**Background**

People who tow boats and cars pull them onto the trailer by hand, often alone and on a wet ramp. They need a hand winch with wire rope and a hook, bolted to the trailer's winch post. It is for floating and rolling loads, never for lifting. We plan 50,000 a year.

**Goals**

- Pull at least 7 kN with the rope run out, with no more than 250 N on the handle.
- Draw in at least 20 mm of rope per handle turn at that pull.
- Reach at least 8 m, with safe turns left on the drum.
- Hold the load when the hand lets go. The handle may run back an eighth of a turn at most.
- Let the user walk the hook out without cranking. One thumb sets this with 30 N at most, and the control stays where it is put.
- The hook closes behind a 10 mm ring and keeps it when the rope is slack.
- The handle turns in a gloved hand and is at least 90 mm long.

**Constraints**

- With the crank off: 240 mm along the post plate, 160 mm across and 180 mm high at most.
- The crank sweeps no more than 220 mm from its axis and passes beside a post 100 mm wide.
- Mass with rope and hook: 5 kg at most.
- Posts use some of these M10 bolts: a front pair 43 mm apart across the post, and bolts on the centreline 2 mm, 23.5 mm and anywhere from 66 to 94 mm behind that pair. The rope pulls along the plate, away from the front pair.
- It lives outdoors on a moving trailer, in rain, road salt and vibration.

---

**What the hand can do to the rope**

I rate the winch at 800 kg, or 7.85 kN, which leaves a margin over the 7 kN asked. On the first rope layer, at 17.5 mm radius, that is 7.85 × 17.5 = 137 N m at the drum.

The overload case is a user who puts the full 250 N on a 185 mm crank. That is 46 N m at the shaft. At 4.3:1 and 85% efficiency it becomes 169 N m at the drum and 9.7 kN in the rope. I size the load path for this.

**Choosing the drive and the hold**

1. **One pair of spur gears.** Without gears, 7 kN on this drum needs 123 N m. Even a 205 mm crank would then take 600 N. A self-locking worm would hold the load by itself, but 20 mm of rope at 7 kN is 140 J a turn, and 250 N on a 205 mm crank gives 322 J. The drive must therefore be 43% efficient, and I expect about 40% from such a worm. With my drum and crank, the ratio must lie between 3.1 (hand force) and 5.5 (rope travel). I take 10 and 43 teeth, 4.3:1.

2. **Ten teeth of module 3.** At the same module, a 12-tooth pinion needs a gear of about 52 teeth. With its flange and the same room under the drum, the winch would stand about 186 mm high, over the limit. Ten teeth would be undercut, so the pinion has a profile shift of 0.4, and the centres are 80.7 mm apart.

3. **A pawl in the pinion, so far without a load brake.** A load brake pays out under control but makes the user crank the rope out. A pawl can be thrown clear. It uses the pinion's own teeth, so there is no ratchet wheel, and it catches every 36° of the crank. But it cannot let a load down, so a brake and a drum release must join it.

4. **A spring that passes over the pivot.** Engaged, its line runs 6.6 mm to one side of the pawl's pivot. With the pawl 64° out, it runs 3.7 mm to the other side and holds the heel on a stop pin. A bowed link carries the pull round the pivot.

**Rope, drum and frame**

5. **Rope of 6 mm, 10 m long, on a 29 mm hub.** Six layers of nine turns store it. A 4.5 mm rope would save about 0.6 kg and bend less sharply on this hub. But I expect that one to break near 13 kN straight and 10.4 kN round the hub, which is 1.65 and 1.3 times the rating, and a 250 N hand would reach 10.1 kN with it. The 6 mm rope should hold 13 × (6 / 4.5)² = 23 kN straight, and about 77% of that, 18 kN, round the hub. Its last layer ends where the domed heads of the gear rivets begin. They stand 1 mm proud of the flange, so a rope that heaps up there can rub on them. Flatter heads, 2 mm high at most, must replace them before release.

6. **A drum between two unlike flanges.** The gear flange carries two 3.5 mm gear plates on six embossed seats, 2 mm high. Without the seats, the flange would rub on the pinion. The other flange's flat middle stands 14.5 mm off the wall, which makes room for the rope clamp outside the winding; its rim is dished toward the wall. The hub is 0.5 mm shorter than the sleeve it runs on, so the M10 axle bolt cannot pinch it.

7. **One 3 mm steel channel, 95 mm wide.** It is base and both bearing walls in one. The first-layer rope leaves 71 mm above the base, so 9.7 kN lifts the front bolts with 9.7 × 71 / 126 = 5.5 kN. Up to three bolts there share it. A post with only one puts it all on that bolt, and the 3 mm sheet round it has still to be calculated for that. Collars welded on outside lengthen the bush seats from 3 to 7.5 mm.

**The crank joint**

8. **One pair of flats and one nut.** Pinion, journal sleeve, saddle, shim and arm are clamped on one shoulder of the 18 mm shaft. At 35 N m, the M10 nut gives about 35 / (0.2 × 0.010) = 17.5 kN. The sleeve's ends then carry 17.5 kN / 72 mm² = 240 MPa.

9. **A saddle under the arm.** The flats end 0.7 mm below the arm's top, so the arm bears on 4.3 mm of them. With the nut slack, 46 N m on that alone gives 6 × 46,250 / (4.3 × 10.9²) = 543 MPa, above the steel's 355. A 2.5 mm saddle grips the arm's edges. Shared evenly over 6.8 mm, the pressure would be 343 MPa, only 3% below the limit.

10. **A cranked arm.** The pawl bolt's end stands 4 mm above the level of the arm's underside, so a straight arm would hit it. The arm steps up 23 mm.

**Making 50,000 a year**

- *Frame:* S355 sheet, blanked, pressed and cam-pierced. Its bush seats are reamed in line after the collars are welded on. This asks for one thickness, with the bolt holes clear of the bends.
- *Arm, saddle, clamp, link and latch:* progressive dies, with every bend radius sized to its sheet.
- *Gear and pinion plates, pawl:* blanked C45, hardened to 45 HRC. Thin plates are stacked to the face width, so each tooth, at mid-height, is wider than its sheet is thick.
- *Flanges:* pressed S355, welded to a tube hub. The hub is drilled out afterwards and the drum plated.
- *Shaft:* tempered 42CrMo4 bright bar, turned at its ends, with milled flats.
- *Sleeves, spacer and collars:* cut or turned from tube.
- *Bushes:* sintered bronze, soaked in oil.
- *Spindle and link pin:* cold headed.
- *Hook:* drop forged 42CrMo4, which asks for draft and a flat parting.
- *Grip:* moulded PP, in a mould whose halves part along its axis, with a core drawn from one end.
- *Springs:* stainless wire.
- *Bought:* rope, ferrule, bolts, nuts, weld studs, rivets, circlip, shim, washer and split pin.

**Building it**

1. Weld the collars and stop pin to the frame, ream, plate, and press the bushes in from inside.
2. Pass the shaft in through the far bush, threading the circlip and pinion plates on its tip. Add the journal sleeve from outside.
3. Rivet the link to the pawl, and stack pawl and spacer on their sleeve. Bolt them in and hook the spring to its split pin.
4. Clamp the rope's tail to the finished drum. Grease the sleeve, lower the drum into mesh and bolt it. Only then tighten the pawl's nut, because it ties the walls together.
5. Fit saddle, shim, arm with grip, and lock nut.
6. Rivet the latch to the hook, swage the rope's eye and wind the rope on under tension.

**Checked against the brief**

- *Pull and hand force:* met by calculation, 7.85 kN at 137 / (4.3 × 0.85 × 0.185) = 203 N, against 7 kN and 250 N. The efficiency is to be tested, and the strength of teeth, axle, walls and hook at 9.7 kN has to be worked out before release.
- *Rope per turn:* met, 25.6 mm against 20 on the first layer, where it is least.
- *Reach:* met, about 9.3 m against 8 after five dead turns, tail and eye.
- *Holding:* run-back met with the pawl in, 36° against 45°; missed with the pawl out, until the load brake is added. The pawl's strength is to be tested.
- *Walking the hook out:* possible as drawn, but the crank spins along; open until the drum release is worked out, and the drag is to be tested.
- *Thumb control:* 25 N × 6.6 / 34 = 5 N before friction for the pawl as drawn, which its spring holds at either end; open for the drum release, and to be tested.
- *Hook:* I estimate that the latch shuts behind bars up to 12.7 mm; to be tested.
- *Handle:* met, 101 mm long against 90 and free to spin.
- *Size:* met without the hook, 210 × 137 × 159 mm against 240 × 160 × 180; missed with it. The thumb lever accounts for the last 10 mm of length, and the stowed hook reaches nearly 70 mm beyond it. That makes nearly 280 mm against 240, so the hook needs a stowing place beside the frame. That place and the load brake must share the 160 − 137 = 23 mm of width left.
- *Crank sweep and post:* met, 185 + 14 = 199 mm against 220. The spindle's end passes 69 mm from the centreline, and the post reaches 50 mm.
- *Mass:* 4.8 kg as drawn; open until the brake and drum release are added.
- *Post bolts:* met, with 10.5 mm holes 43 mm apart and, behind them, at 2 and 23.5 mm, and a slot from 65.5 to 94.5 mm. The split pin leaves through the bend, and its legs fold up the outside of the wall. Folded under the base, they would stand about 1.2 mm proud and keep it off the post.
- *Weather and vibration:* zinc plating, lock nuts and thread lock; to be tested. Teeth and bearings are unsealed, so their grease and its renewal must be laid down.

Weak spots, all open but the first, as the brief asks for 7 kN only with the rope run out:

- The pull at rated torque falls to 137 / 0.0475 = 2.9 kN on a full drum, just when the boat comes home.
- There is no brake. With the pawl out, a load runs away, and the crank spins with the drum whenever rope is pulled out. The shaft needs a load brake whose pawl always stays in, and the thumb lever must free the drum from the crank instead, only on a slack rope. Both have to be worked out within the 0.2 kg left; a rope cut to 8 m of reach frees 1.3 m × 0.14 kg/m = 0.2 kg more.
- Saddle and arm share the flats only once their play is taken up; until then the arm alone bears the 543 MPa. The saddle's 0.25 mm play on the arm must go and the bearing length must grow, and then the joint needs a test with a slack nut.

The model that follows still lacks two things, the brake with drum release and the hook's place. Both must be settled, and the crank joint and the gear rivets' heads changed, before it is released.

design.py (build123d, millimetres) builds the pieces and their assembly, and ends with product, the parts list, where each made piece names the folder of its shop programs. Its other words: bodies: what moves as one, the first standing still; joins: how the copies of a body hold; joints: a tree, each at 0 in the pose drawn; after: joints that move first; holds_by: the pair that keeps a setting, or hand, or load; flexible: thin and springy; stops: copies that meet at the end of a range; loops: pins that close a linkage; couples: gears, screws, belts and cables; springs: their two ends; cables: drawn only; order: each copy with the way it comes from, and how far; show: about six seconds of the product at work; stands: false if it is held, hung or bolted down; mounted: what a wall, door or bench holds; set: formed after fitting; slack: loose by nature, but captive; along: threaded on before the wire is fixed; in_place: wound, tied or threaded where it sits; carries: the load of its use; yearly: how many are made in a year; spec: the ratings, loads, sizes and flows of such a product. Part 1 of 2:

FILE: design.py
"""Trailer hand winch, 800 kg, 4.3:1."""

import math

from build123d import *


UP = (Align.CENTER, Align.CENTER, Align.MIN)
DOWN = (Align.CENTER, Align.CENTER, Align.MAX)


def polar(r, angle, about=(0, 0)):
    return about[0] + r * math.cos(math.radians(angle)), about[1] + r * math.sin(math.radians(angle))


# Frame
LENGTH, WIDTH, SHEET = 151, 95, 3
BEND_R, CORNER_R, LIP = 3, 7.5, 9  # inside radius at the base, corner in plan, height of the end lips
WALL_FRONT, WALL_REAR, WALL_LOW, WALL_HIGH = 9.5, 145, 66, 110
WALL_FRONT_R, WALL_REAR_R, WALL_ROOT_R = 6, 16, 2
MOUNT_D, MOUNT_SPREAD = 10.5, 21.5  # for M10 mounting bolts
MOUNT_HOLES = [(18, MOUNT_SPREAD), (18, -MOUNT_SPREAD), (20, 0), (41.5, 0)]
MOUNT_SLOT = (83.5, 112.5)
BEAD_W, BEAD_H = 4, 1
BEAD = [(32.5, 28), (97, -28.5), (122.5, -28.5), (122.5, 28.5), (97, 28.5), (32.5, -28)]
ANCHOR_Y, ANCHOR_D, ANCHOR_SLANT = 18, 2.5, 55  # a hole through the bend, for the split pin that holds the pawl spring
COLLAR_TOP, COLLAR_FOOT, COLLAR_H, COLLAR_RIM, COLLAR_LEAN, COLLAR_R = 24, 28, 4.5, 0.3, 8, 1.5  # welded on, as the press cannot draw a collar out of a standing wall
WELD_RING_D, WELD_RING_H, WELD_RING_TIP = 24, 0.5, 0.2  # a 90 degree ring projection, turned under the collar's foot and upset flat by the weld
WELD_SINK = 0.4  # how far the collar goes down in the weld; the ring's metal fills the rest of the gap under the foot
WALL_SEAT = 22  # H7, reamed in line through both walls and their collars
LEFT = 15
RIGHT = LEFT + WIDTH
IN_LEFT, IN_RIGHT = LEFT + SHEET, RIGHT - SHEET
LABEL_L, LABEL_W, LABEL_T, LABEL_AT = 56, 24, 0.2, (-23, 107)

# Gears: 20 degree involutes
MODULE, PRESSURE, BACKLASH = 3, 20, 0.15
PINION_TEETH, PINION_SHIFT, PINION_PLATES, PINION_T = 10, 0.4, 3, 2.5
PINION_RADII = (12.2, 14.1, 19)  # root, foot of the flank and tip
GEAR_TEETH, GEAR_T, GEAR_BORE = 43, 3.5, 91
GEAR_RADII = (61, 62.3, 67.8)
CRANK_AIM = 86
PINION_PHASE = CRANK_AIM - 1.5 * 360 / PINION_TEETH
CENTRES, MESH_ANGLE = 80.7, 124.5
SHAFT_AT, PAWL_AT = (-43, 63.5), (-63.5, 29.5)
DRUM_AT = polar(CENTRES, MESH_ANGLE, SHAFT_AT)
RATIO = PINION_TEETH / GEAR_TEETH
DRUM_PHASE = MESH_ANGLE + 180 + (MESH_ANGLE - PINION_PHASE) * RATIO + 9.5 * 360 / GEAR_TEETH  # a gap faces the pinion's tooth

# Drum
AXLE_D, AXLE_HOLE, AXLE_L, AXLE_THREAD = 10, 10.2, 110, 26  # ISO 4014: its plain shank lies in the gear-side wall
SLEEVE_D, SLEEVE_BORE = 15, 10.2
HUB_D, HUB_BORE, HUB_SEAT, HUB_FLOAT, FLANGE_HOLE = 29, 15.25, 25, 0.25, 25.2  # the hub runs greased on the sleeve
FLANGE_T, FLANGE_D = 3, 140
BOSS_D, BOSS_H = 11.5, 2  # embossed seats hold the gear off the flange, so that its rim clears the pinion
DISH_D, DISH_FLAT_D, DISH_H, DISH_R = 134, 102, 14.5, 8
GEAR_Z = RIGHT - 13
DISH_Z, FLANGE_Z = LEFT + 20.5, GEAR_Z - BOSS_H - FLANGE_T  # the two faces that the rope lies between
RIVET_CIRCLE, RIVET_ANGLES = 53, (0, 64, 120, 180, -120, -64)  # uneven, so that the plates go on only with their teeth in line
RIVET_D, RIVET_HOLE, RIVET_HEAD, RIVET_HEAD_H, RIVET_SET, RIVET_SET_H = 5, 5.1, 8.8, 3, 7, 0.8
RIVET_GRIP, RIVETS_AT = FLANGE_T + 2 * GEAR_T, [polar(RIVET_CIRCLE, angle) for angle in RIVET_ANGLES]
ROPE_D, STRANDS, STRAND_D, LAY = 6, 6, 2.1, 40
WRAPS, LAYERS = 9, 6
FIRST_LAYER_R, COIL_R = (HUB_D + ROPE_D) / 2, HUB_D / 2 + LAYERS * ROPE_D
SLOT_W, SLOT_FROM, SLOT_TO = 7.5, 8.8, 25  # the rope's tail leaves the first layer on a tangent, through a slot in the dished flange
TAIL_KNEE, TAIL_SLOPE, TAIL_BEND, TAIL_OUT, TAIL_TURN, TAIL_R = 10, 35, 15, 28, 110, 8
CLAMP_L, CLAMP_W, CLAMP_H, CLAMP_T, CLAMP_R, CLAMP_HOLE, SQUEEZE = 16, 28, 7.2, 2, 1.6, 6.6, 0.04
CLAMP_STUD_D, CLAMP_STUD_L = 6, 13  # welded on outside, so that nothing stands in the winding
CLAMP = Location((FIRST_LAYER_R - TAIL_BEND, -TAIL_OUT), -TAIL_TURN) * Pos(TAIL_BEND - TAIL_R, -CLAMP_L / 2 - 2)
CLAMP_Z = DISH_Z - FLANGE_T - ROPE_D + SQUEEZE - CLAMP_T

# Drive shaft: the crank nut clamps pinion, journal sleeve, saddle and arm on one shoulder, and one pair of flats keys them
SHAFT_D, KEY_D, KEY_AF, KEY_PLAY, JOURNAL_BORE = 18, 14.8, 10, 0.15, 15
BUSH_BORE, BUSH_D, BUSH_L, BUSH_FLANGE, BUSH_FLANGE_T = 18.2, 22.07, 8, 26, 2.2  # pressed in from inside, which closes the bore by 0.06
THREAD_D, THREAD_PITCH, RELIEF_D, RELIEF_W = 10, 1.5, 7.8, 2.5
LOCK_NUT_THREAD = 8  # ISO 7040 M10 at its shortest: 6.2 of it grips the shaft above the relief
RING_GROOVE, RING_SLOT, RING_T, RING_FLOAT = 17, 1.3, 1.2, 0.8  # a DIN 471 ring of 18 x 1.2 keeps the shaft in while the crank is off
END_FLOAT = 0.3  # at each end of the crank-side bush
SHAFT_FOOT, RING_Z = IN_LEFT - BUSH_L - 1, IN_LEFT + BUSH_FLANGE_T + RING_FLOAT
JOURNAL_Z, SADDLE_Z = IN_RIGHT - BUSH_FLANGE_T - END_FLOAT, IN_RIGHT + BUSH_L + END_FLOAT
PINION_Z = JOURNAL_Z - PINION_PLATES * PINION_T

# Crank
ARM_W, ARM_T, CRANK_R, ARM_HEEL, ARM_TOE, ARM_END_R = 24, 5, 185, 19, 14, 18
SHIM_BORE, SHIM_D, SHIM_T = 15, 21, 1.5  # DIN 988: it lifts the arm clear of the saddle's bends
SADDLE_L, SADDLE_H, SADDLE_T, SADDLE_R, SADDLE_CORNER, SADDLE_PLAY = 32, 10, 2.5, 2, 1.5, 0.25
SADDLE_W = ARM_W + SADDLE_PLAY + 2 * SADDLE_T  # its lips drive the arm by its edges
ARM_KNEE, ARM_RISE, ARM_ANGLE, ARM_R, ARM_HOLE = 25, 23, 45, 10, 10.2
ARM_Z = SADDLE_Z + SADDLE_T + SHIM_T
NUT_Z = ARM_Z + ARM_T
FLATS_TOP, SHAFT_TOP = NUT_Z - 0.7, NUT_Z + 13
GRIP_Z = NUT_Z + ARM_RISE
GRIP_L, GRIP_END_D, GRIP_END_L, GRIP_NECK_D, GRIP_D = 101, 24.5, 11, 20.5, 27.5
GRIP_BORE, GRIP_FLOOR, GRIP_CORE, GRIP_SEAT, GRIP_RECESS, DRAFT = 13.4, 5, 17, 93, 19.5, 0.6
SPINDLE_D, SPINDLE_HEAD, SPINDLE_HEAD_H, SPINDLE_THREAD, SOCKET_AF, SOCKET_H = 13, 19, 6, 15.5, 8, 4
SPINDLE_L = GRIP_SEAT + 1

# Pawl
PAWL_BOLT_D, PAWL_BOLT_HOLE, PAWL_BOLT_L, PAWL_BOLT_THREAD, WASHER_T = 6, 6.2, 110, 18, 1.6
POST_D, POST_BORE, POST_STEP, PAWL_BORE, SPACER_D = 12, 6.4, 9.7, 10, 12
PAWL_T, PAWL_SWING, PAWL_Z = 5, 64, GEAR_Z + 0.5
SPACER_Z = PAWL_Z + PAWL_T + 0.4
LEVER_TIP, LEVER_R = (-1.5, -34), 5.5
PAWL_NOSE = [(5, -25, 10), (12.5, -12.5, 20), (24.6, 13.4, 2), (20.6, 19.5, 0.8), (10, 14.3, 6), (-5.5, 14.5, 10)]  # x, y, radius
PAWL_BACK = [(-15, -8, 6), (-7, -20, 10)]
STOP_D, STOP_L, STOP_R, STOP_ANGLE = 5, 8, 19, 87  # a pin welded inside the wall, placed from the pivot, that the heel rests on when thrown out
HEEL_FROM, HEEL_TO, HEEL_R = 14.5, 27, 2.5
PIN_AT, PIN_HOLE = polar(11.5, 210), 4  # from the pivot
PIN_D, PIN_SHOULDER, PIN_HEAD, PIN_HEAD_H, PIN_SET, PIN_SET_H = 3.9, 5, 7, 1.2, 6, 1.4
LINK_T, LINK_W, LINK_EYE, LINK_HOLE, LINK_PLAY = 1.5, 6.5, 9, 5.2, 0.4
LINK_PATH = [(0, 0, 0), (2.5, -16.5, 8), (15.5, -16.3, 8), (24.5, -4, 15), (36.5, 0, 12), (47.5, 0, 0)]  # x, y, radius
LINK_KNEE, LINK_DROP, LINK_ANGLE, LINK_R, LINK_TAIL_HOLE = 40, 3, 45, 1.5, 2.5
LINK_Z = PAWL_Z + PAWL_T + LINK_PLAY / 2
LINK_AT = (PAWL_AT[0] + PIN_AT[0], PAWL_AT[1] + PIN_AT[1])
SPLIT_WIRE, SPLIT_EYE, SPLIT_BOW, SPLIT_LEG, SPLIT_SPREAD = 1.1, 3.6, 1.5, 5, 1.8
ANCHOR, ANCHOR_WAY = Vector(-SHEET - BEND_R, ANCHOR_Y, IN_RIGHT - BEND_R), Vector(1, 0).rotate(Axis.Y, -ANCHOR_SLANT)
EYE_SEAT = ANCHOR - ANCHOR_WAY * (SPLIT_BOW - SPLIT_WIRE / 2)  # the spring's loops bear on the near edges of the eye and of the link's hole
LINK_AIM = math.degrees(math.atan2(EYE_SEAT.Y - LINK_AT[1], EYE_SEAT.X - LINK_AT[0]))
TAIL_SEAT = Vector(*polar(LINK_PATH[-1][0] + LINK_TAIL_HOLE / 2, LINK_AIM, LINK_AT), LINK_Z - LINK_DROP + LINK_T / 2)
SPRING_WIRE, SPRING_D, SPRING_COILS, SPRING_LOOP = 1.2, 7.8, 7, 3.1  # close wound, with a half loop at each end
SPRING_FREE, SPRING_L = (SPRING_COILS + 1) * SPRING_WIRE + 2 * SPRING_LOOP, (EYE_SEAT - TAIL_SEAT).length  # both inside the loops

# Hook, about the middle of its eye
EYE_R, EYE_BAR = 11, 7.2
HOOK_ROWS = [  # inner edge, outer edge, thickness
    ((-6.5, -10), (6, -10), 6),
    ((-6.5, -19), (9.5, -17.5), 8.5),
    ((-2, -27), (16, -24), 10),
    ((8.5, -37.5), (24, -31.5), 11.5),
    ((12, -45.5), (30, -47), 12.5),
    ((8.5, -54), (23.5, -66), 13),
    ((-0.5, -58), (2, -74.5), 13),
    ((-8, -55), (-18, -66.5), 12),
    ((-13.5, -47), (-25.5, -54), 10),
    ((-19, -40.5), (-27.5, -44.5), 7.5),
    ((-22, -38), (-27.5, -40.5), 5.5),
    ((-24.5, -37.2), (-26.5, -38), 2.2),
]
LUG_AT, LUG_D, LUG_T, LUG_HOLE, LATCH_RIVET_D = (-10.8, -16), 9, 3.4, 4.2, 4
LATCH_T, LATCH_W, LATCH_R, LATCH_L, LATCH_BACK, LATCH_EAR, LATCH_NOSE, LATCH_START = 1, 13.5, 1, 29, 6.8, 4.3, 4, 4.5
LATCH_SHUT, LATCH_SWING = 6, 47
COIL_WIRE, COIL_MEAN, COIL_PITCH, COIL_GAP, LEG_L, BRIDGE_L, BRIDGE_R, BRIDGE_AIM = 0.8, 6.8, 0.88, 4.4, 18, 9, 1.6, 16  # the latch's spring
HOOK = Pos(-45, -12, 41.4) * Rot(0, 0, -4) * Rot(30, 0, 0) * Rot(0, 12, 0)
BIGHT_R, BIGHT_L, FERRULE_L, FERRULE_WALL, FIN_T, FIN_H = 9.5, 28, 28, 4, 1, 1.5
ROPE_EYE = Plane((-45.5, -3.3, 46), x_dir=(0, 0.93, 0.37), z_dir=(-0.68, -0.27, 0.68)).location
PAY_OUT = 9300  # 10 m of rope, less its tail, its eye and five dead wraps


def rounded(corners, closed=True):
    """Straights through (x, y, radius) corners, each blended by its radius."""
    points = [c[:2] for c in corners]
    line = Wire.make_polygon(points, close=closed)
    for x, y, r in corners:
        if r:
            line = line.fillet_2d(r, [line.vertices().sort_by_distance((x, y, 0))[0]])
    return line


def gear_outline(teeth, shift, radii):
    """Involute teeth with round roots; the first stands on +x."""
    root, foot, tip = radii
    pressure, pitch = math.radians(PRESSURE), 360 / teeth
    base = MODULE * teeth / 2 * math.cos(pressure)
    half = (math.pi / 2 + 2 * shift * math.tan(pressure) - BACKLASH / MODULE) / teeth + math.tan(pressure) - pressure
    steps = [foot + (tip - foot) * k / 4 for k in range(5)]
    flank = [(r, math.degrees(half - math.tan(math.acos(base / r)) + math.acos(base / r))) for r in steps]
    with BuildLine() as line:
        for at in (k * pitch for k in range(teeth)):
            rise = Spline(*[polar(r, at - a) for r, a in flank])
            fall = Spline(*[polar(r, at + a) for r, a in reversed(flank)])
            ThreePointArc(rise @ 1, polar(tip, at), fall @ 0)
            ThreePointArc(fall @ 1, polar(root, at + pitch / 2), polar(foot, at + pitch - flank[0][1]))
    return Face(line.wire())


def double_d():
    """A round hole with two flats along x, for the shaft's keyed end."""
    with BuildSketch() as hole:
        Circle((KEY_D + KEY_PLAY) / 2)
        Rectangle(2 * KEY_D, KEY_AF + KEY_PLAY, mode=Mode.INTERSECT)
    return hole.sketch


def channel(length, width, height, thick, radius):
    """A bent U along x, its back on z = 0."""
    with BuildPart() as part:
        with BuildSketch(Plane.YZ):
            with Locations((0, height)):
                RectangleRounded(width, 2 * height, radius + thick)
                RectangleRounded(width - 2 * thick, 2 * (height - thick), radius, mode=Mode.SUBTRACT)
            Rectangle(width, height, align=(Align.CENTER, Align.MIN), mode=Mode.INTERSECT)
        extrude(amount=length / 2, both=True)
    return part.part


def joggle(start, knee, end, rise, angle, radius, thick):
    """Side view of a strip with two opposite bends; knee is where its middle line turns."""
    run, mid = abs(rise) / math.tan(math.radians(angle)), thick / 2
    with BuildSketch() as side:
        with BuildLine():
            FilletPolyline((start, mid), (knee, mid), (knee + run, rise + mid), (end, rise + mid), radius=radius + mid)
            offset(amount=mid)
        make_face()
    return side.sketch


def turned(*points):
    """A profile of (radius, z) points turned about z."""
    with BuildPart() as part:
        with BuildSketch(Plane.XZ):
            Polygon(*points, align=None)
        revolve(axis=Axis.Z)
    return part.part


def wire_along(path, diameter):
    with BuildPart() as part:
        with BuildSketch(Plane(path @ 0, z_dir=path % 0)):
            Circle(diameter / 2)
        sweep(path=path)
    return part.part


def frame_form(inset):
    """The solid that the frame's outer face (inset 0) or inner face (inset SHEET) wraps."""
    with BuildPart() as form:
        with BuildSketch(Plane.XY.offset(inset)):
            with Locations((LENGTH / 2, 0)):
                RectangleRounded(LENGTH - 2 * inset, WIDTH - 2 * inset, CORNER_R - inset)
        extrude(amount=WALL_HIGH + 10)
        fillet(form.edges().group_by(Axis.Z)[0], BEND_R + SHEET - inset)
        for a, b in zip(BEAD, BEAD[1:] + BEAD[:1]):
            with BuildSketch(Plane.XY.offset(inset)):
                SlotCenterPoint((Vector(a) + Vector(b)) / 2, a, BEAD_W + 2 * inset * math.tan(math.pi / 8))
            extrude(amount=BEAD_H, taper=45, mode=Mode.SUBTRACT)
    return form.part


WALL = [(0, 0, 0), (LENGTH, 0, 0), (LENGTH, LIP, 0), (WALL_REAR, LIP, WALL_ROOT_R), (WALL_REAR, WALL_HIGH, WALL_REAR_R),
        (WALL_FRONT, WALL_LOW, WALL_FRONT_R), (WALL_FRONT, LIP, WALL_ROOT_R), (0, LIP, 0)]
WALL_HOLES = [((y, -x), d) for (x, y), d in ((SHAFT_AT, WALL_SEAT), (DRUM_AT, AXLE_HOLE), (PAWL_AT, PAWL_BOLT_HOLE))]
ANCHOR_HOLE = Plane((ANCHOR_Y, SHEET + BEND_R - WIDTH / 2, SHEET + BEND_R), z_dir=(0, *polar(1, 270 - ANCHOR_SLANT)))


def make_frame():
    """Base on z = 0, its length along x."""
    with BuildPart() as frame:
        add(frame_form(0))
        add(frame_form(SHEET), mode=Mode.SUBTRACT)
        with BuildSketch(Plane.XZ):
            add(Face(rounded(WALL)))
            for at, d in WALL_HOLES:
                with Locations(at):
                    Circle(d / 2, mode=Mode.SUBTRACT)
        extrude(amount=WIDTH, both=True, mode=Mode.INTERSECT)
        with BuildSketch():
            with Locations(*MOUNT_HOLES):
                Circle(MOUNT_D / 2)
            SlotCenterPoint((sum(MOUNT_SLOT) / 2, 0), (MOUNT_SLOT[0], 0), MOUNT_D)
        extrude(amount=SHEET + BEAD_H, mode=Mode.SUBTRACT)
        with Locations(ANCHOR_HOLE):
            Cylinder(ANCHOR_D / 2, 3 * SHEET, align=UP, mode=Mode.SUBTRACT)
    return frame.part


def collar_flank():
    """As (radius, z), from the top down to the rim of the foot."""
    knee = COLLAR_TOP / 2 + (COLLAR_H - COLLAR_RIM) * math.tan(math.radians(COLLAR_LEAN))
    return rounded([(COLLAR_TOP / 2, COLLAR_H, 0), (knee, COLLAR_RIM, COLLAR_R), (COLLAR_FOOT / 2, COLLAR_RIM, 0)], closed=False)


def make_collar():
    """As welded, its foot on z = 0."""
    with BuildPart() as collar:
        with BuildSketch(Plane.XZ):
            with BuildLine():
                add(collar_flank())
                Polyline((COLLAR_FOOT / 2, COLLAR_RIM), (COLLAR_FOOT / 2, 0), (WALL_SEAT / 2, 0), (WALL_SEAT / 2, COLLAR_H), (COLLAR_TOP / 2, COLLAR_H))
            make_face()
        revolve(axis=Axis.Z)
    return collar.part


def weld_ring():
    """As (radius, z), from its outer root over the tip, on z = 0, to its inner root."""
    mid, tip, root = WELD_RING_D / 2, WELD_RING_TIP / 2, WELD_RING_TIP / 2 + WELD_RING_H
    return [(mid + root, WELD_RING_H), (mid + tip, 0), (mid - tip, 0), (mid - root, WELD_RING_H)]


def make_collar_blank():
    """Before the weld: it stands on its ring projection."""
    with BuildPart() as blank:
        with Locations((0, 0, WELD_SINK)):
            add(make_collar())
        split(bisect_by=Plane.XY.offset(WELD_RING_H))
        add(turned(*weld_ring()))
    return blank.part


def make_label():
    with BuildPart() as label:
        Box(LABEL_L, LABEL_W, LABEL_T, align=UP)
    return label.part


def make_bush():
    """The flange's seat on z = 0, the barrel above it; each chamfer ends in a flat for the punch."""
    bore, outer, rim, edge, land = BUSH_BORE / 2, BUSH_D / 2, BUSH_FLANGE / 2, 0.3, 0.2
    return turned((bore, edge - BUSH_FLANGE_T), (bore + land, edge - BUSH_FLANGE_T), (bore + land + edge, -BUSH_FLANGE_T), (rim, -BUSH_FLANGE_T), (rim, 0), (outer, 0),
                  (outer, BUSH_L - edge), (outer - land, BUSH_L - edge), (outer - land - edge, BUSH_L), (bore, BUSH_L))


def make_shaft():
    body, key, thread, relief, groove = SHAFT_D / 2, KEY_D / 2, THREAD_D / 2, RELIEF_D / 2, RING_GROOVE / 2
    with BuildPart() as shaft:
        add(turned((0, SHAFT_FOOT), (body - 0.5, SHAFT_FOOT), (body, SHAFT_FOOT + 0.5), (body, RING_Z), (groove, RING_Z), (groove, RING_Z + RING_SLOT),
                   (body, RING_Z + RING_SLOT), (body, PINION_Z - 0.3), (body - 0.3, PINION_Z), (key, PINION_Z), (key, FLATS_TOP - 0.3), (key - 0.3, FLATS_TOP),
                   (relief, FLATS_TOP), (relief, FLATS_TOP + RELIEF_W), (thread, FLATS_TOP + RELIEF_W), (thread, SHAFT_TOP - 1), (thread - 1, SHAFT_TOP), (0, SHAFT_TOP)))
        with Locations((0, 0, PINION_Z)), PolarLocations((KEY_AF + SHAFT_D) / 2, 2, 90):
            Box(SHAFT_D, SHAFT_D, FLATS_TOP - PINION_Z, align=UP, mode=Mode.SUBTRACT)
    return shaft.part


def make_pinion_plate():
    """Its teeth lie evenly about the flats, so it stacks either way up."""
    with BuildPart() as plate:
        with BuildSketch():
            add(gear_outline(PINION_TEETH, PINION_SHIFT, PINION_RADII), rotation=PINION_PHASE - CRANK_AIM)
            add(double_d(), mode=Mode.SUBTRACT)
        extrude(amount=PINION_T)
    return plate.part

def make_ring():
    """DIN 471 18 x 1.2, sprung into its groove."""
    with BuildPart() as ring:
        with BuildSketch():
            with Locations((0, 0.5)):
                Circle(10.4)
            Rectangle(11.6, 13, align=(Align.CENTER, Align.MAX))
            Circle(12.4, mode=Mode.INTERSECT)
            Circle(RING_GROOVE / 2, mode=Mode.SUBTRACT)
            Rectangle(3.6, 13, align=(Align.CENTER, Align.MAX), mode=Mode.SUBTRACT)
            with Locations((-3.8, -9.7), (3.8, -9.7)):
                Circle(1, mode=Mode.SUBTRACT)
        extrude(amount=RING_T)
    return ring.part


def make_saddle():
    with BuildPart() as saddle:
        add(channel(SADDLE_L, SADDLE_W, SADDLE_H, SADDLE_T, SADDLE_R))
        fillet(saddle.edges().filter_by(Axis.Y).group_by(Axis.Z)[-1], SADDLE_CORNER)
        with BuildSketch():
            add(double_d())
        extrude(amount=SADDLE_T, mode=Mode.SUBTRACT)
    return saddle.part

def arm_plan():
    with BuildSketch() as plan:
        with BuildLine():
            sag = ARM_END_R - math.sqrt(ARM_END_R**2 - ARM_W**2 / 4)
            heel = ThreePointArc((sag - ARM_HEEL, ARM_W / 2), (-ARM_HEEL, 0), (sag - ARM_HEEL, -ARM_W / 2))
            toe = ThreePointArc((CRANK_R + ARM_TOE - sag, -ARM_W / 2), (CRANK_R + ARM_TOE, 0), (CRANK_R + ARM_TOE - sag, ARM_W / 2))
            Line(heel @ 1, toe @ 0)
            Line(toe @ 1, heel @ 0)
        make_face()
        add(double_d(), mode=Mode.SUBTRACT)
        with Locations((CRANK_R, 0)):
            Circle(ARM_HOLE / 2, mode=Mode.SUBTRACT)
    return plan.sketch


def make_arm():
    with BuildPart() as arm:
        with BuildSketch(Plane.XZ):
            add(joggle(-ARM_HEEL, ARM_KNEE, CRANK_R + ARM_TOE, ARM_RISE, ARM_ANGLE, ARM_R, ARM_T))
        extrude(amount=ARM_W, both=True)
        with BuildSketch():
            add(arm_plan())
        extrude(amount=2 * ARM_RISE, both=True, mode=Mode.INTERSECT)
    return arm.part


def grip_body():
    end, neck = GRIP_END_D / 2, GRIP_NECK_D / 2
    with BuildPart() as body:
        with BuildSketch(Plane.XZ):
            half = [(0, 0, 0), (GRIP_BORE / 2, 0, 0), (end, 0.3, 1.2), (end, GRIP_END_L, 1.5), (neck - 0.3, GRIP_END_L + 2.5, 2)]
            add(Face(rounded([*half, (GRIP_D / 2 + 0.2, GRIP_L / 2, 50), *[(r, GRIP_L - z, blend) for r, z, blend in reversed(half)]])))
        revolve(axis=Axis.Z)
    return body.part


def grip_core():
    """The grip runs on the spindle at its floor, and on the spindle's head in the recess."""
    lean = math.tan(math.radians(DRAFT))
    bore, hollow, recess = GRIP_BORE / 2, GRIP_CORE / 2, GRIP_RECESS / 2
    return turned((0, 0), (bore, 0), (bore + lean * GRIP_FLOOR, GRIP_FLOOR), (hollow - lean * (GRIP_SEAT - GRIP_FLOOR), GRIP_FLOOR + 1), (hollow, GRIP_SEAT),
                  (recess, GRIP_SEAT), (recess + lean * (GRIP_L - GRIP_SEAT), GRIP_L), (0, GRIP_L))


def make_grip():
    with BuildPart() as grip:
        add(grip_body())
        add(grip_core(), mode=Mode.SUBTRACT)
    return grip.part


def make_spindle():
    """Its shoulder on z = 0."""
    thread, shank, head, top = THREAD_D / 2, SPINDLE_D / 2, SPINDLE_HEAD / 2, SPINDLE_L + SPINDLE_HEAD_H
    with BuildPart() as spindle:
        add(turned((0, -SPINDLE_THREAD), (thread - 1, -SPINDLE_THREAD), (thread, 1 - SPINDLE_THREAD), (thread, 0), (shank, 0),
                   (shank, SPINDLE_L), (head, SPINDLE_L), (head, top - 0.5), (head - 0.5, top), (0, top)))
        with BuildSketch(Plane.XY.offset(top)):
            RegularPolygon(SOCKET_AF / 2, 6, major_radius=False)
        extrude(amount=-SOCKET_H, mode=Mode.SUBTRACT)
    return spindle.part


def tube_profile(bore, steps, edge=0.3):
    """A tube's section, with its outer edges broken; steps are (diameter, from z, to z)."""
    (first, start, _), (last, _, end) = steps[0], steps[-1]
    outer = [p for d, z0, z1 in steps for p in ((d / 2, z0), (d / 2, z1))]
    return [(bore / 2, start), (first / 2 - edge, start), (first / 2, start + edge), *outer[1:-1], (last / 2, end - edge), (last / 2 - edge, end), (bore / 2, end)]


AXLE_SLEEVE = tube_profile(SLEEVE_BORE, [(SLEEVE_D, IN_LEFT, IN_RIGHT)])
HUB = tube_profile(HUB_BORE, [(HUB_SEAT, IN_LEFT + HUB_FLOAT, DISH_Z), (HUB_D, DISH_Z, FLANGE_Z), (HUB_SEAT, FLANGE_Z, IN_RIGHT - HUB_FLOAT)])
JOURNAL = tube_profile(JOURNAL_BORE, [(SHAFT_D, JOURNAL_Z, SADDLE_Z)], 0.1)
PAWL_SLEEVE = tube_profile(POST_BORE, [(POST_D, IN_LEFT, PAWL_Z), (POST_STEP, PAWL_Z, IN_RIGHT)])


def make_axle_sleeve():
    return turned(*AXLE_SLEEVE)


def make_hub():
    return turned(*HUB)


def make_journal():
    return turned(*JOURNAL)


def make_pawl_sleeve():
    return turned(*PAWL_SLEEVE)


def make_spacer():
    return turned((PAWL_BORE / 2, SPACER_Z), (SPACER_D / 2, SPACER_Z), (SPACER_D / 2, IN_RIGHT), (PAWL_BORE / 2, IN_RIGHT))


def dish_form(inset, reach=0):
    """The cone under the dish's rope face (inset 0) or outer face (inset FLANGE_T), carried on by reach."""
    slope = math.atan2(DISH_H - FLANGE_T, (DISH_D - DISH_FLAT_D) / 2)
    knee, rim = DISH_FLAT_D / 2 - inset * math.tan(slope / 2), DISH_D / 2 + reach
    foot = -inset - (rim - knee) * math.tan(slope)
    with BuildPart() as form:
        with BuildSketch(Plane.XZ):
            add(Face(rounded([(0, -inset, 0), (knee, -inset, DISH_R + FLANGE_T - inset), (rim, foot, 0), (rim, -2 * DISH_H, 0), (0, -2 * DISH_H, 0)])))
        revolve(axis=Axis.Z)
    return form.part


def make_dished_flange():
    with BuildPart() as flange:
        add(dish_form(0))
        add(dish_form(FLANGE_T), mode=Mode.SUBTRACT)
        with BuildSketch():
            Circle(FLANGE_HOLE / 2)
            SlotCenterPoint((FIRST_LAYER_R, -(SLOT_FROM + SLOT_TO) / 2), (FIRST_LAYER_R, -SLOT_TO), SLOT_W)
        extrude(amount=-FLANGE_T, mode=Mode.SUBTRACT)
    return flange.part


def make_gear_flange():
    with BuildPart() as flange:
        Cylinder(FLANGE_D / 2, FLANGE_T, align=UP)
        for z, mode in ((FLANGE_T, Mode.ADD), (0, Mode.SUBTRACT)):
            with Locations(*[(*at, z) for at in RIVETS_AT]):
                Cone(BOSS_D / 2 + BOSS_H, BOSS_D / 2, BOSS_H, align=UP, mode=mode)
        Hole(FLANGE_HOLE / 2)
        with Locations(*RIVETS_AT):
            Hole(RIVET_HOLE / 2)
    return flange.part


def make_gear_plate():
    with BuildPart() as plate:
        with BuildSketch():
            add(gear_outline(GEAR_TEETH, 0, GEAR_RADII))
            Circle(GEAR_BORE / 2, mode=Mode.SUBTRACT)
            with Locations(*RIVETS_AT):
                Circle(RIVET_HOLE / 2, mode=Mode.SUBTRACT)
        extrude(amount=GEAR_T)
    return plate.part


def rivet(head, head_h, *shank):
    """A domed head on z = 0; shank is the outline below it, as set."""
    with BuildPart() as part:
        with BuildSketch(Plane.XZ):
            with BuildLine():
                Polyline((head / 2, 0), *shank, (0, head_h))
                TangentArc((0, head_h), (head / 2, 0), tangent=(1, 0))
            make_face()
        revolve(axis=Axis.Z)
    return part.part


def make_gear_rivet():
    """DIN 660, its tail pressed flat on the gear."""
    shank, tail, end = RIVET_D / 2, RIVET_SET / 2, -RIVET_GRIP - RIVET_SET_H
    return rivet(RIVET_HEAD, RIVET_HEAD_H, (shank, 0), (shank, -RIVET_GRIP), (tail, -RIVET_GRIP), (tail, end + 0.2), (tail - 0.2, end), (0, end))


def make_stud(d, length):
    """ISO 13918, as welded: its flange on z = 0."""
    return turned((0, 0), (d / 2 + 0.75, 0), (d / 2 + 0.75, 1), (d / 2, 1), (d / 2, length - 0.5), (d / 2 - 0.5, length), (0, length))


def make_rope_clamp():
    with BuildPart() as clamp:
        add(channel(CLAMP_L, CLAMP_W, CLAMP_H, CLAMP_T, CLAMP_R))
        Hole(CLAMP_HOLE / 2)
    return clamp.part


def make_rope():
    """The winding, from the dished flange up, and its tail, which sinks through the slot and is clamped twice."""
    pitch, r = (FLANGE_Z - DISH_Z) / WRAPS, ROPE_D / 2
    low = -FLANGE_T - r
    sunk = TAIL_KNEE + (r - low) / math.tan(math.radians(TAIL_SLOPE))
    bite = [(CLAMP * Pos(side * TAIL_R, end * (CLAMP_L / 2 + 2), low)).position for side, end in ((1, 1), (1, -1), (-1, -1), (-1, 1))]
    with BuildPart() as rope:
        with BuildSketch(Plane.XZ):
            with Locations((HUB_D / 2, 0)):
                Rectangle(COIL_R - r - HUB_D / 2, WRAPS * pitch, align=Align.MIN)
            with Locations(*[(COIL_R - r, (k + 0.5) * pitch) for k in range(WRAPS)]):
                Circle(r)
        revolve(axis=Axis.Z)
        with BuildLine() as tail:
            FilletPolyline(*[(FIRST_LAYER_R, -y, z) for y, z in ((TAIL_KNEE / 2, r), (TAIL_KNEE, r), (sunk, low), (TAIL_OUT, low))], radius=TAIL_BEND)
            TangentArc((FIRST_LAYER_R, -TAIL_OUT, low), bite[0], tangent=(0, -1, 0))
            Line(*bite[:2])
            TangentArc(*bite[1:3], tangent=bite[1] - bite[0])
            Line(*bite[2:])
        add(wire_along(tail.wire(), ROPE_D))
    return rope.part


def pawl_outline():
    """About its pivot, with the nose in the pinion."""
    heel = [(*Vector(r, STOP_D / 2).rotate(Axis.Z, STOP_ANGLE + PAWL_SWING),)[:2] for r in (HEEL_FROM, HEEL_TO)]
    x, y = LEVER_TIP
    with BuildSketch() as outline:
        with BuildLine():
            add(rounded([(x + LEVER_R, y, 0), *PAWL_NOSE, *[(*at, HEEL_R) for at in heel], *PAWL_BACK, (x - LEVER_R, y, 0)], closed=False))
            ThreePointArc((x - LEVER_R, y), (x, y - LEVER_R), (x + LEVER_R, y))
        make_face()
    return outline.sketch


def make_pawl():
    with BuildPart() as pawl:
        with BuildSketch():
            add(pawl_outline())
            Circle(PAWL_BORE / 2, mode=Mode.SUBTRACT)
            with Locations(PIN_AT):
                Circle(PIN_HOLE / 2, mode=Mode.SUBTRACT)
        extrude(amount=PAWL_T)
    return pawl.part


def link_pin_profile(tail):
    """Its shoulder on z = 0; tail is the outline below the pawl."""
    top = LINK_T + LINK_PLAY
    return [*tail, (PIN_D / 2, 0), (PIN_SHOULDER / 2, 0), (PIN_SHOULDER / 2, top), (PIN_HEAD / 2, top),
            (PIN_HEAD / 2, top + PIN_HEAD_H - 0.3), (PIN_HEAD / 2 - 0.3, top + PIN_HEAD_H), (0, top + PIN_HEAD_H)]


def make_link_pin():
    return turned(*link_pin_profile([(0, -PAWL_T - PIN_SET_H), (PIN_SET / 2, -PAWL_T - PIN_SET_H), (PIN_SET / 2, -PAWL_T), (PIN_D / 2, -PAWL_T)]))


def link_plan():
    """A bow that leads the spring's pull round the pawl's pivot."""
    with BuildSketch() as plan:
        with BuildLine():
            add(rounded(LINK_PATH, closed=False))
            offset(amount=LINK_W / 2)
        make_face()
        Circle(LINK_EYE / 2)
        Circle(LINK_HOLE / 2, mode=Mode.SUBTRACT)
        with Locations(LINK_PATH[-1][:2]):
            Circle(LINK_TAIL_HOLE / 2, mode=Mode.SUBTRACT)
    return plan.sketch


def make_link():
    with BuildPart() as link:
        with BuildSketch(Plane.XZ):
            add(joggle(-LINK_EYE, LINK_KNEE, LINK_PATH[-1][0] + LINK_W, -LINK_DROP, LINK_ANGLE, LINK_R, LINK_T))
        extrude(amount=25, both=True)
        with BuildSketch():
            add(link_plan())
        extrude(amount=2 * LINK_DROP, both=True, mode=Mode.INTERSECT)
    return link.part


def make_pawl_spring():
    with BuildPart() as spring:
        Cylinder(SPRING_D / 2, SPRING_L, align=UP)
        Cylinder(SPRING_D / 2 - SPRING_WIRE, SPRING_L, align=UP, mode=Mode.SUBTRACT)
    return spring.part


def make_split_pin():
    """ISO 1234, its eye at the origin, both legs folded up the wall's outer face, clear of the post."""
    out, skin, neck = ANCHOR_WAY, SHEET + BEND_R + 0.6 * SPLIT_WIRE, 0.52 * SPLIT_WIRE
    leg = [(out * -SPLIT_BOW, SPLIT_EYE / 2), (out * 1.2, SPLIT_EYE / 2), (out * (BEND_R - 0.4), neck), (out * (skin + 0.3), neck),
           (Vector(0.8, 0, skin), neck), (Vector(-SPLIT_LEG, 0, skin), SPLIT_SPREAD)]
    with BuildLine() as path:
        FilletPolyline(*[p + (0, y, 0) for p, y in reversed(leg)], *[p - (0, y, 0) for p, y in leg], radius=0.9)
    return wire_along(path.wire(), SPLIT_WIRE)


def hook_section(inner, outer, thick):
    """A full section, thickest toward the bowl, that leans in from the parting by the forging's draft."""
    a, b = Vector(inner), Vector(outer)
    crown = ((0, 0), (0.07, 0.6), (0.22, 0.94), (0.45, 1), (0.75, 0.86), (0.93, 0.52), (1, 0))
    return Wire([Edge.make_spline([a + (b - a) * across + (0, 0, side * rise * thick / 2) for across, rise in crown], parameters=list(range(len(crown)))) for side in (1, -1)])


def hook_forging():
    with BuildPart() as forging:
        Torus(EYE_R, EYE_BAR / 2, rotation=(0, 0, 90))
        add(Solid.make_loft([hook_section(*row) for row in HOOK_ROWS]))
        with BuildSketch():
            SlotCenterPoint((LUG_AT[0] + 4, LUG_AT[1]), LUG_AT, LUG_D)
        extrude(amount=LUG_T / 2, taper=7, both=True)
    return forging.part


def make_hook():
    with BuildPart() as hook:
        add(hook_forging())
        with Locations(LUG_AT):
            Cylinder(LUG_HOLE / 2, EYE_BAR, mode=Mode.SUBTRACT)
    return hook.part


def latch_cheek():
    """Side view: the pivot at the origin, the back along -y."""
    with BuildSketch() as cheek:
        with BuildLine():
            ear = ThreePointArc(polar(LATCH_EAR, -25), (0, LATCH_EAR), (-LATCH_EAR, 0))
            nose = LATCH_NOSE - LATCH_BACK
            add(rounded([(-LATCH_EAR, 0, 0), (-LATCH_EAR, -LATCH_START, 0), (-LATCH_BACK, -LATCH_START, 0), (-LATCH_BACK, -LATCH_L, 0),
                         (nose, -LATCH_L, 1), (nose + 1.5, -LATCH_L / 2, 25), (*polar(LATCH_EAR, -25), 0)], closed=False))
        make_face()
        Circle(LUG_HOLE / 2, mode=Mode.SUBTRACT)
    return cheek.sketch


def make_latch():
    with BuildPart() as latch:
        with Locations(Plane((-LATCH_BACK, 0, 0), x_dir=(0, 1, 0), z_dir=(1, 0, 0))):
            add(channel(2 * LATCH_L, LATCH_W, 2 * LATCH_BACK, LATCH_T, LATCH_R))
        with BuildSketch():
            add(latch_cheek())
        extrude(amount=LATCH_W, both=True, mode=Mode.INTERSECT)
    return latch.part


LEG_AIM = LATCH_SHUT - math.degrees(math.asin((LATCH_BACK - LATCH_T - COIL_WIRE / 2 - COIL_MEAN / 2) / LEG_L))
COIL_ANGLE = 3.5 * 360 - (BRIDGE_AIM - LEG_AIM)
COIL_RISE = COIL_PITCH * COIL_ANGLE / 360
LEG_ROOT, BRIDGE_ROOT = polar(COIL_MEAN / 2, 180 + LEG_AIM), polar(COIL_MEAN / 2, BRIDGE_AIM)
LEG_TIP, BRIDGE_TIP = polar(LEG_L, LEG_AIM - 90, LEG_ROOT), polar(BRIDGE_L, BRIDGE_AIM - 90, BRIDGE_ROOT)


def make_latch_spring():
    """A double torsion spring: two legs in the latch, the bridge on the hook's throat."""
    inner, outer = COIL_GAP / 2, COIL_GAP / 2 + COIL_RISE
    with BuildPart() as spring:
        for side in (1, -1):
            with Locations((0, 0, side * (inner + outer) / 2)):
                Cylinder(COIL_MEAN / 2 + 0.55 * COIL_WIRE, COIL_RISE + 1.1 * COIL_WIRE)
                Cylinder(COIL_MEAN / 2 - 0.55 * COIL_WIRE, COIL_RISE + 1.1 * COIL_WIRE, mode=Mode.SUBTRACT)
            add(wire_along(Edge.make_line((*LEG_ROOT, side * outer), (*LEG_TIP, side * outer)), COIL_WIRE))
        with BuildLine() as bridge:
            FilletPolyline((*BRIDGE_ROOT, inner), (*BRIDGE_TIP, inner), (*BRIDGE_TIP, -inner), (*BRIDGE_ROOT, -inner), radius=BRIDGE_R)
        add(wire_along(bridge.wire(), COIL_WIRE))
    return spring.part


def make_rope_eye():
    """The rope's end, its strands laid right-handed, turned back on itself; the middle of the bight at the origin."""
    side, end = ROPE_D / 2 + 0.02, BIGHT_L + FERRULE_L
    with BuildLine() as path:
        for way in (1, -1):
            Spline((0, way * BIGHT_R), (BIGHT_L, way * side), tangents=((1, 0), (1, 0)))
            Line((BIGHT_L, way * side), (end, way * side))
        ThreePointArc((0, BIGHT_R), (-BIGHT_R, 0), (0, -BIGHT_R))
    with BuildSketch() as section:
        Circle(ROPE_D / 3)
        with PolarLocations((ROPE_D - STRAND_D) / 2, STRANDS):
            Circle(STRAND_D / 2)
    line = path.wire()
    steps = round(line.length / STRAND_D)
    places = [Plane(line @ (k / steps), x_dir=(0, 0, 1), z_dir=line % (k / steps)).location * Rot(0, 0, 360 * line.length / LAY * k / steps) for k in range(steps + 1)]
    return Solid.make_loft([place * section.wire() for place in places])


def make_ferrule():
    """As swaged, in two bites, with a fin where the dies met."""
    with BuildPart() as ferrule:
        for at, wall in ((0, FERRULE_WALL - 0.6), (0.35, FERRULE_WALL), (0.47, FERRULE_WALL), (0.5, FERRULE_WALL + 0.4), (0.53, FERRULE_WALL), (0.65, FERRULE_WALL), (1, FERRULE_WALL - 0.8)):
            with BuildSketch(Plane.YZ.offset(at * FERRULE_L)):
                SlotOverall(2 * (ROPE_D + wall), ROPE_D + 2 * wall)
        loft(ruled=True)
        with BuildSketch(Plane.XZ):
            with Locations((FERRULE_L / 2, 0)):
                fin = Rectangle(FERRULE_L, ROPE_D + 2 * (FERRULE_WALL + FIN_H))
            chamfer(fin.vertices(), FIN_H)
        extrude(amount=FIN_T / 2, both=True)
        with BuildSketch(Plane.YZ):
            SlotOverall(2 * ROPE_D + 0.04, ROPE_D)
        extrude(amount=FERRULE_L, mode=Mode.SUBTRACT)
    return ferrule.part


def hexagon(flats, height):
    with BuildPart() as part:
        with BuildSketch():
            RegularPolygon(flats / 2, 6, major_radius=False)
        extrude(amount=height)
        add(turned((0, 0), (flats / 2, 0), (0.6 * flats, 0.08 * flats), (0.6 * flats, height - 0.08 * flats), (flats / 2, height), (0, height)), mode=Mode.INTERSECT)
    return part.part


def make_bolt(d, length, flats, head):
    with BuildPart() as bolt:
        add(hexagon(flats, head))
        Cylinder(d / 2, length, align=DOWN)
        chamfer(bolt.edges().sort_by(Axis.Z)[0], 0.6)
    return bolt.part


def make_nut(d, flats, height, collar=0):
    """With a collar, a nylon-insert lock nut."""
    with BuildPart() as nut:
        add(hexagon(flats, height))
        if collar:
            with Locations((0, 0, height)):
                Cylinder(0.47 * flats, collar, align=UP)
            fillet(nut.edges().sort_by(Axis.Z)[-1], 0.07 * flats)
        Hole(d / 2)
    return nut.part


def make_washer(bore, d, thick):
    return turned((bore / 2, 0), (d / 2, 0), (d / 2, thick), (bore / 2, thick))


def make_latch_rivet():
    """Semi-tubular: its hollow tip is rolled over with a force that the latch's ears bear."""
    shank, bore, end = LATCH_RIVET_D / 2, 0.35 * LATCH_RIVET_D, -LATCH_W
    return rivet(7, 1.2, (shank, 0), (shank, end), (3, end), (3, end - 0.5), (shank, end - 0.8), (bore, end - 0.4), (bore, end + 0.4), (0, end + 0.8))


FLIP = Rot(180, 0, 0)
CRANK = Pos(*SHAFT_AT) * Rot(0, 0, CRANK_AIM)

DRUM = Pos(*DRUM_AT) * Rot(0, 0, DRUM_PHASE)
LUG = HOOK * Pos(*LUG_AT)

if __name__ == "__main__":
    collar, bush, pinion_plate, gear_plate = make_collar(), make_bush(), make_pinion_plate(), make_gear_plate()
    gear_rivet, lock_nut = make_gear_rivet(), make_nut(10, 16, 8.4, 3)
    assembly = Compound(children=[
        Plane((0, 0, LEFT + WIDTH / 2), x_dir=(0, 1, 0), z_dir=(-1, 0, 0)).location * make_frame(),  # Frame-1

        Location((*LABEL_AT, RIGHT), 90) * make_label(),  # Label-1
        Pos(*SHAFT_AT, RIGHT) * collar,  # Bearing collar-1
        Pos(*SHAFT_AT, LEFT) * FLIP * collar,  # Bearing collar-2
        Pos(*SHAFT_AT, IN_RIGHT) * bush,  # Bush-1
        Pos(*SHAFT_AT, IN_LEFT) * FLIP * bush,  # Bush-2
        CRANK * make_shaft(),  # Drive shaft-1
        *[CRANK * Pos(0, 0, PINION_Z + k * PINION_T) * pinion_plate for k in range(PINION_PLATES)],  # Pinion plate
        CRANK * make_journal(),  # Journal sleeve-1
        CRANK * Pos(0, 0, RING_Z) * make_ring(),  # Circlip-1
        CRANK * Pos(0, 0, SADDLE_Z) * make_saddle(),  # Crank saddle-1
        CRANK * Pos(0, 0, ARM_Z - SHIM_T) * make_washer(SHIM_BORE, SHIM_D, SHIM_T),  # Crank shim-1
        CRANK * Pos(0, 0, ARM_Z) * make_arm(),  # Crank arm-1
        Location((*SHAFT_AT, NUT_Z), 10) * lock_nut,  # Lock nut M10-1
        CRANK * Pos(CRANK_R, 0, GRIP_Z) * make_spindle(),  # Grip spindle-1
        CRANK * Pos(CRANK_R, 0, GRIP_Z + 0.5) * make_grip(),  # Grip-1
        CRANK * Pos(CRANK_R, 0, GRIP_Z - ARM_T) * FLIP * make_nut(10, 16, 8.4),  # Spindle nut, thread lock-1
        Pos(*DRUM_AT) * make_axle_sleeve(),  # Axle sleeve-1
        Pos(*DRUM_AT, RIGHT) * make_bolt(AXLE_D, AXLE_L, 16, 6.4),  # Axle bolt-1
        Pos(*DRUM_AT, LEFT) * FLIP * lock_nut,  # Lock nut M10-2
        DRUM * make_hub(),  # Drum hub-1
        DRUM * Pos(0, 0, DISH_Z) * make_dished_flange(),  # Dished flange-1
        DRUM * Pos(0, 0, FLANGE_Z) * make_gear_flange(),  # Gear flange-1
        *[DRUM * Pos(0, 0, GEAR_Z + k * GEAR_T) * gear_plate for k in range(2)],  # Gear plate
        *[DRUM * Pos(*at, FLANGE_Z + BOSS_H) * FLIP * gear_rivet for at in RIVETS_AT],  # Gear rivet
        DRUM * Pos(0, 0, DISH_Z) * make_rope(),  # Wire rope-1
        DRUM * CLAMP * Pos(0, 0, DISH_Z - FLANGE_T) * FLIP * make_stud(CLAMP_STUD_D, CLAMP_STUD_L),  # Clamp bolt-1
        DRUM * CLAMP * Location((0, 0, CLAMP_Z), 90) * make_rope_clamp(),  # Rope clamp-1
        DRUM * CLAMP * Pos(0, 0, CLAMP_Z) * FLIP * make_nut(6, 10, 5.2),  # Clamp nut, thread lock-1
        Pos(*polar(STOP_R, STOP_ANGLE, PAWL_AT), IN_RIGHT) * FLIP * make_stud(STOP_D, STOP_L),  # Stop pin-1
        Pos(*PAWL_AT) * make_pawl_sleeve(),  # Pawl sleeve-1
        Pos(*PAWL_AT) * make_spacer(),  # Pawl spacer-1
        Pos(*PAWL_AT, LEFT) * FLIP * make_washer(6.4, 12, WASHER_T),  # Washer-1
        Pos(*PAWL_AT, LEFT - WASHER_T) * FLIP * make_bolt(PAWL_BOLT_D, PAWL_BOLT_L, 10, 4),  # Pawl bolt-1
        Location((*PAWL_AT, RIGHT), 5) * make_nut(6, 10, 5.2, 1.8),  # Lock nut M6-1
        Pos(*PAWL_AT, PAWL_Z) * make_pawl(),  # Pawl-1
        Pos(*LINK_AT, PAWL_Z + PAWL_T) * make_link_pin(),  # Link pin-1
        Location((*LINK_AT, LINK_Z), LINK_AIM) * make_link(),  # Spring link-1
        Plane(TAIL_SEAT, z_dir=EYE_SEAT - TAIL_SEAT).location * make_pawl_spring(),  # Pawl spring-1
        Pos(ANCHOR) * make_split_pin(),  # Split pin-1
        HOOK * make_hook(),  # Hook-1
        LUG * Rot(0, 0, LATCH_SHUT) * make_latch(),  # Latch-1
        LUG * make_latch_spring(),  # Latch spring-1
        LUG * Pos(0, 0, LATCH_W / 2) * make_latch_rivet(),  # Latch rivet-1
        ROPE_EYE * make_rope_eye(),  # Rope eye-1
        ROPE_EYE * Pos(BIGHT_L, 0, 0) * make_ferrule(),  # Ferrule-1
    ])

BRIGHT, YELLOW = "zinc steel", "#b5a562 zinc"
ROPE = {"bought": "galvanised steel wire rope 7x19, 6 mm x 10 m", "material": "galvanised steel", "finish": "zinc steel"}
Z = [0, 0, 1]
HOOK_NORMAL = (HOOK * Pos(0, 0, 1)).position - HOOK.position
ROPE_WAY = (ROPE_EYE * Pos(1, 0, 0)).position - ROPE_EYE.position
HOOK_SIDE = (HOOK * Pos(-0.4, 0.9, 0)).position - HOOK.position
HOOK_BOWL = (HOOK * Pos(*min((row[0] for row in HOOK_ROWS), key=lambda at: at[1]))).position
ROPE_END = (ROPE_EYE * Pos(BIGHT_L + FERRULE_L, ROPE_D / 2, 0)).position
CLICK, PAWL_LIFT, SHOW_CLICKS = 360 / PINION_TEETH, 11, 20
TOP_LAYER_R, ROPE_OFF = COIL_R - ROPE_D / 2, 241
FEED = math.radians(TOP_LAYER_R)  # rope for a degree of the full drum
RATED, FULL_HAND = 7850, 250  # newtons
DRUM_TORQUE = RATED * FIRST_LAYER_R  # the rating holds on the first layer; the pull falls as the drum fills
PINION = [f"Pinion plate-{k + 1}" for k in range(PINION_PLATES)]
GEAR_RIVETS = [f"Gear rivet-{k + 1}" for k in range(len(RIVETS_AT))]


def hex_bolt(d, pitch, length, thread, grams):
    return {"bought": f"hexagon bolt with plain shank M{d} x {length}, ISO 4014 (DIN 931), class 8.8, zinc plated", "material": "zinc steel", "finish": BRIGHT, "grams": grams,
            "threads": [{"male": True, "d": d, "pitch": pitch, "from": [0, 0, -length], "to": [0, 0, thread - length]}]}


product = {
    "name": "Trailer hand winch, 800 kg, with wire rope and hook",
    "yearly": 50000,
    "pieces": {
        "Frame": {"folder": "frame", "material": "structural steel S355", "finish": BRIGHT},
        "Label": {"folder": "label", "material": "PET", "finish": "white plastic"},
        "Bearing collar": {"folder": "bearing_collar", "material": "mild steel S235", "finish": BRIGHT, "set": True},  # the electrodes upset its ring projection
        "Bush": {"folder": "bush", "material": "sintered bronze", "finish": "bronze"},
        "Drive shaft": {"folder": "drive_shaft", "material": "alloy steel 42CrMo4", "finish": YELLOW},  # bar bought quenched and tempered
        "Pinion plate": {"folder": "pinion_plate", "material": "steel C45", "finish": YELLOW},
        "Journal sleeve": {"folder": "journal_sleeve", "material": "structural steel S355", "finish": YELLOW},
        "Crank saddle": {"folder": "crank_saddle", "material": "structural steel S355", "finish": BRIGHT},
        "Crank arm": {"folder": "crank_arm", "material": "structural steel S355", "finish": BRIGHT},
        "Grip spindle": {"folder": "grip_spindle", "material": "bolt steel 23MnB4", "finish": BRIGHT},
        "Grip": {"folder": "grip", "material": "PP", "finish": "black plastic"},
        "Axle sleeve": {"folder": "axle_sleeve", "material": "structural steel S355", "finish": BRIGHT},
        "Drum hub": {"folder": "drum_hub", "material": "structural steel S355", "finish": YELLOW},
        "Dished flange": {"folder": "dished_flange", "material": "structural steel S355", "finish": YELLOW},
        "Gear flange": {"folder": "gear_flange", "material": "structural steel S355", "finish": YELLOW},
        "Gear plate": {"folder": "gear_plate", "material": "steel C45", "finish": YELLOW},
        "Rope clamp": {"folder": "rope_clamp", "material": "structural steel S355", "finish": BRIGHT},
        "Pawl sleeve": {"folder": "pawl_sleeve", "material": "alloy steel 42CrMo4", "finish": BRIGHT},  # tube bought quenched and tempered
        "Pawl spacer": {"folder": "pawl_spacer", "material": "mild steel S235", "finish": BRIGHT},
        "Pawl": {"folder": "pawl", "material": "steel C45", "finish": BRIGHT},
        "Link pin": {"folder": "link_pin", "material": "cold-heading steel C10C", "finish": BRIGHT, "set": True},
        "Spring link": {"folder": "spring_link", "material": "mild steel S235", "finish": BRIGHT},
        "Pawl spring": {"folder": "pawl_spring", "material": "stainless steel 304", "finish": "stainless steel"},
        "Hook": {"folder": "hook", "material": "alloy steel 42CrMo4", "finish": YELLOW},
        "Latch": {"folder": "latch", "material": "steel DC01", "finish": YELLOW},
        "Latch spring": {"folder": "latch_spring", "material": "stainless spring steel 301", "finish": "stainless steel", "flexible": True},
        "Axle bolt": hex_bolt(AXLE_D, THREAD_PITCH, AXLE_L, AXLE_THREAD, 78),
        "Pawl bolt": hex_bolt(PAWL_BOLT_D, 1, PAWL_BOLT_L, PAWL_BOLT_THREAD, 26),
        "Washer": {"bought": "ISO7089 M6", "finish": BRIGHT},
        "Lock nut M10": {"bought": "full-height nylon-insert lock nut M10, ISO 7040, class 8, zinc plated", "material": "zinc steel", "finish": BRIGHT, "grams": 11,
                         "threads": [{"male": False, "d": THREAD_D, "pitch": THREAD_PITCH, "from": [0, 0, 0], "to": [0, 0, LOCK_NUT_THREAD]}]},
        "Lock nut M6": {"bought": "ISO7040 M6", "finish": BRIGHT},
        "Spindle nut, thread lock": {"bought": "ISO4032 M10", "finish": BRIGHT},
        "Clamp nut, thread lock": {"bought": "ISO4032 M6", "finish": BRIGHT},
        "Clamp bolt": {"bought": "weld stud M6 x 13, ISO 13918 PT, steel 4.8, copper plated", "material": "mild steel S235", "finish": YELLOW, "grams": 2.5,
                       "threads": [{"male": True, "d": CLAMP_STUD_D, "pitch": 1, "from": [0, 0, 2], "to": [0, 0, CLAMP_STUD_L]}]},  # plated with the drum
        "Stop pin": {"bought": "plain weld pin 5 x 8, ISO 13918 UT, steel 4.8, copper plated", "material": "mild steel S235", "finish": BRIGHT, "grams": 1.3},  # plated with the frame
        "Circlip": {"bought": "shaft circlip DIN 471 18 x 1.2, groove 17 x 1.3", "material": "spring steel", "finish": "blackened spring steel", "grams": 1.1},
        "Crank shim": {"bought": "shim ring 15 x 21 x 1.5, steel, DIN 988, zinc plated", "material": "zinc steel", "finish": BRIGHT, "grams": 2},
        "Split pin": {"bought": "split pin ISO1234 2.5 x 12, zinc-plated steel", "material": "mild steel", "finish": BRIGHT, "grams": 0.3, "set": True},
        "Gear rivet": {"bought": "round-head rivet DIN 660 5 x 12", "material": "mild steel", "finish": YELLOW, "grams": 2.6, "set": True},
        "Latch rivet": {"bought": "semi-tubular rivet 4 x 16, oval head, steel", "material": "zinc steel", "finish": BRIGHT, "grams": 1.6, "set": True},
        "Wire rope": {**ROPE, "grams": 1390},
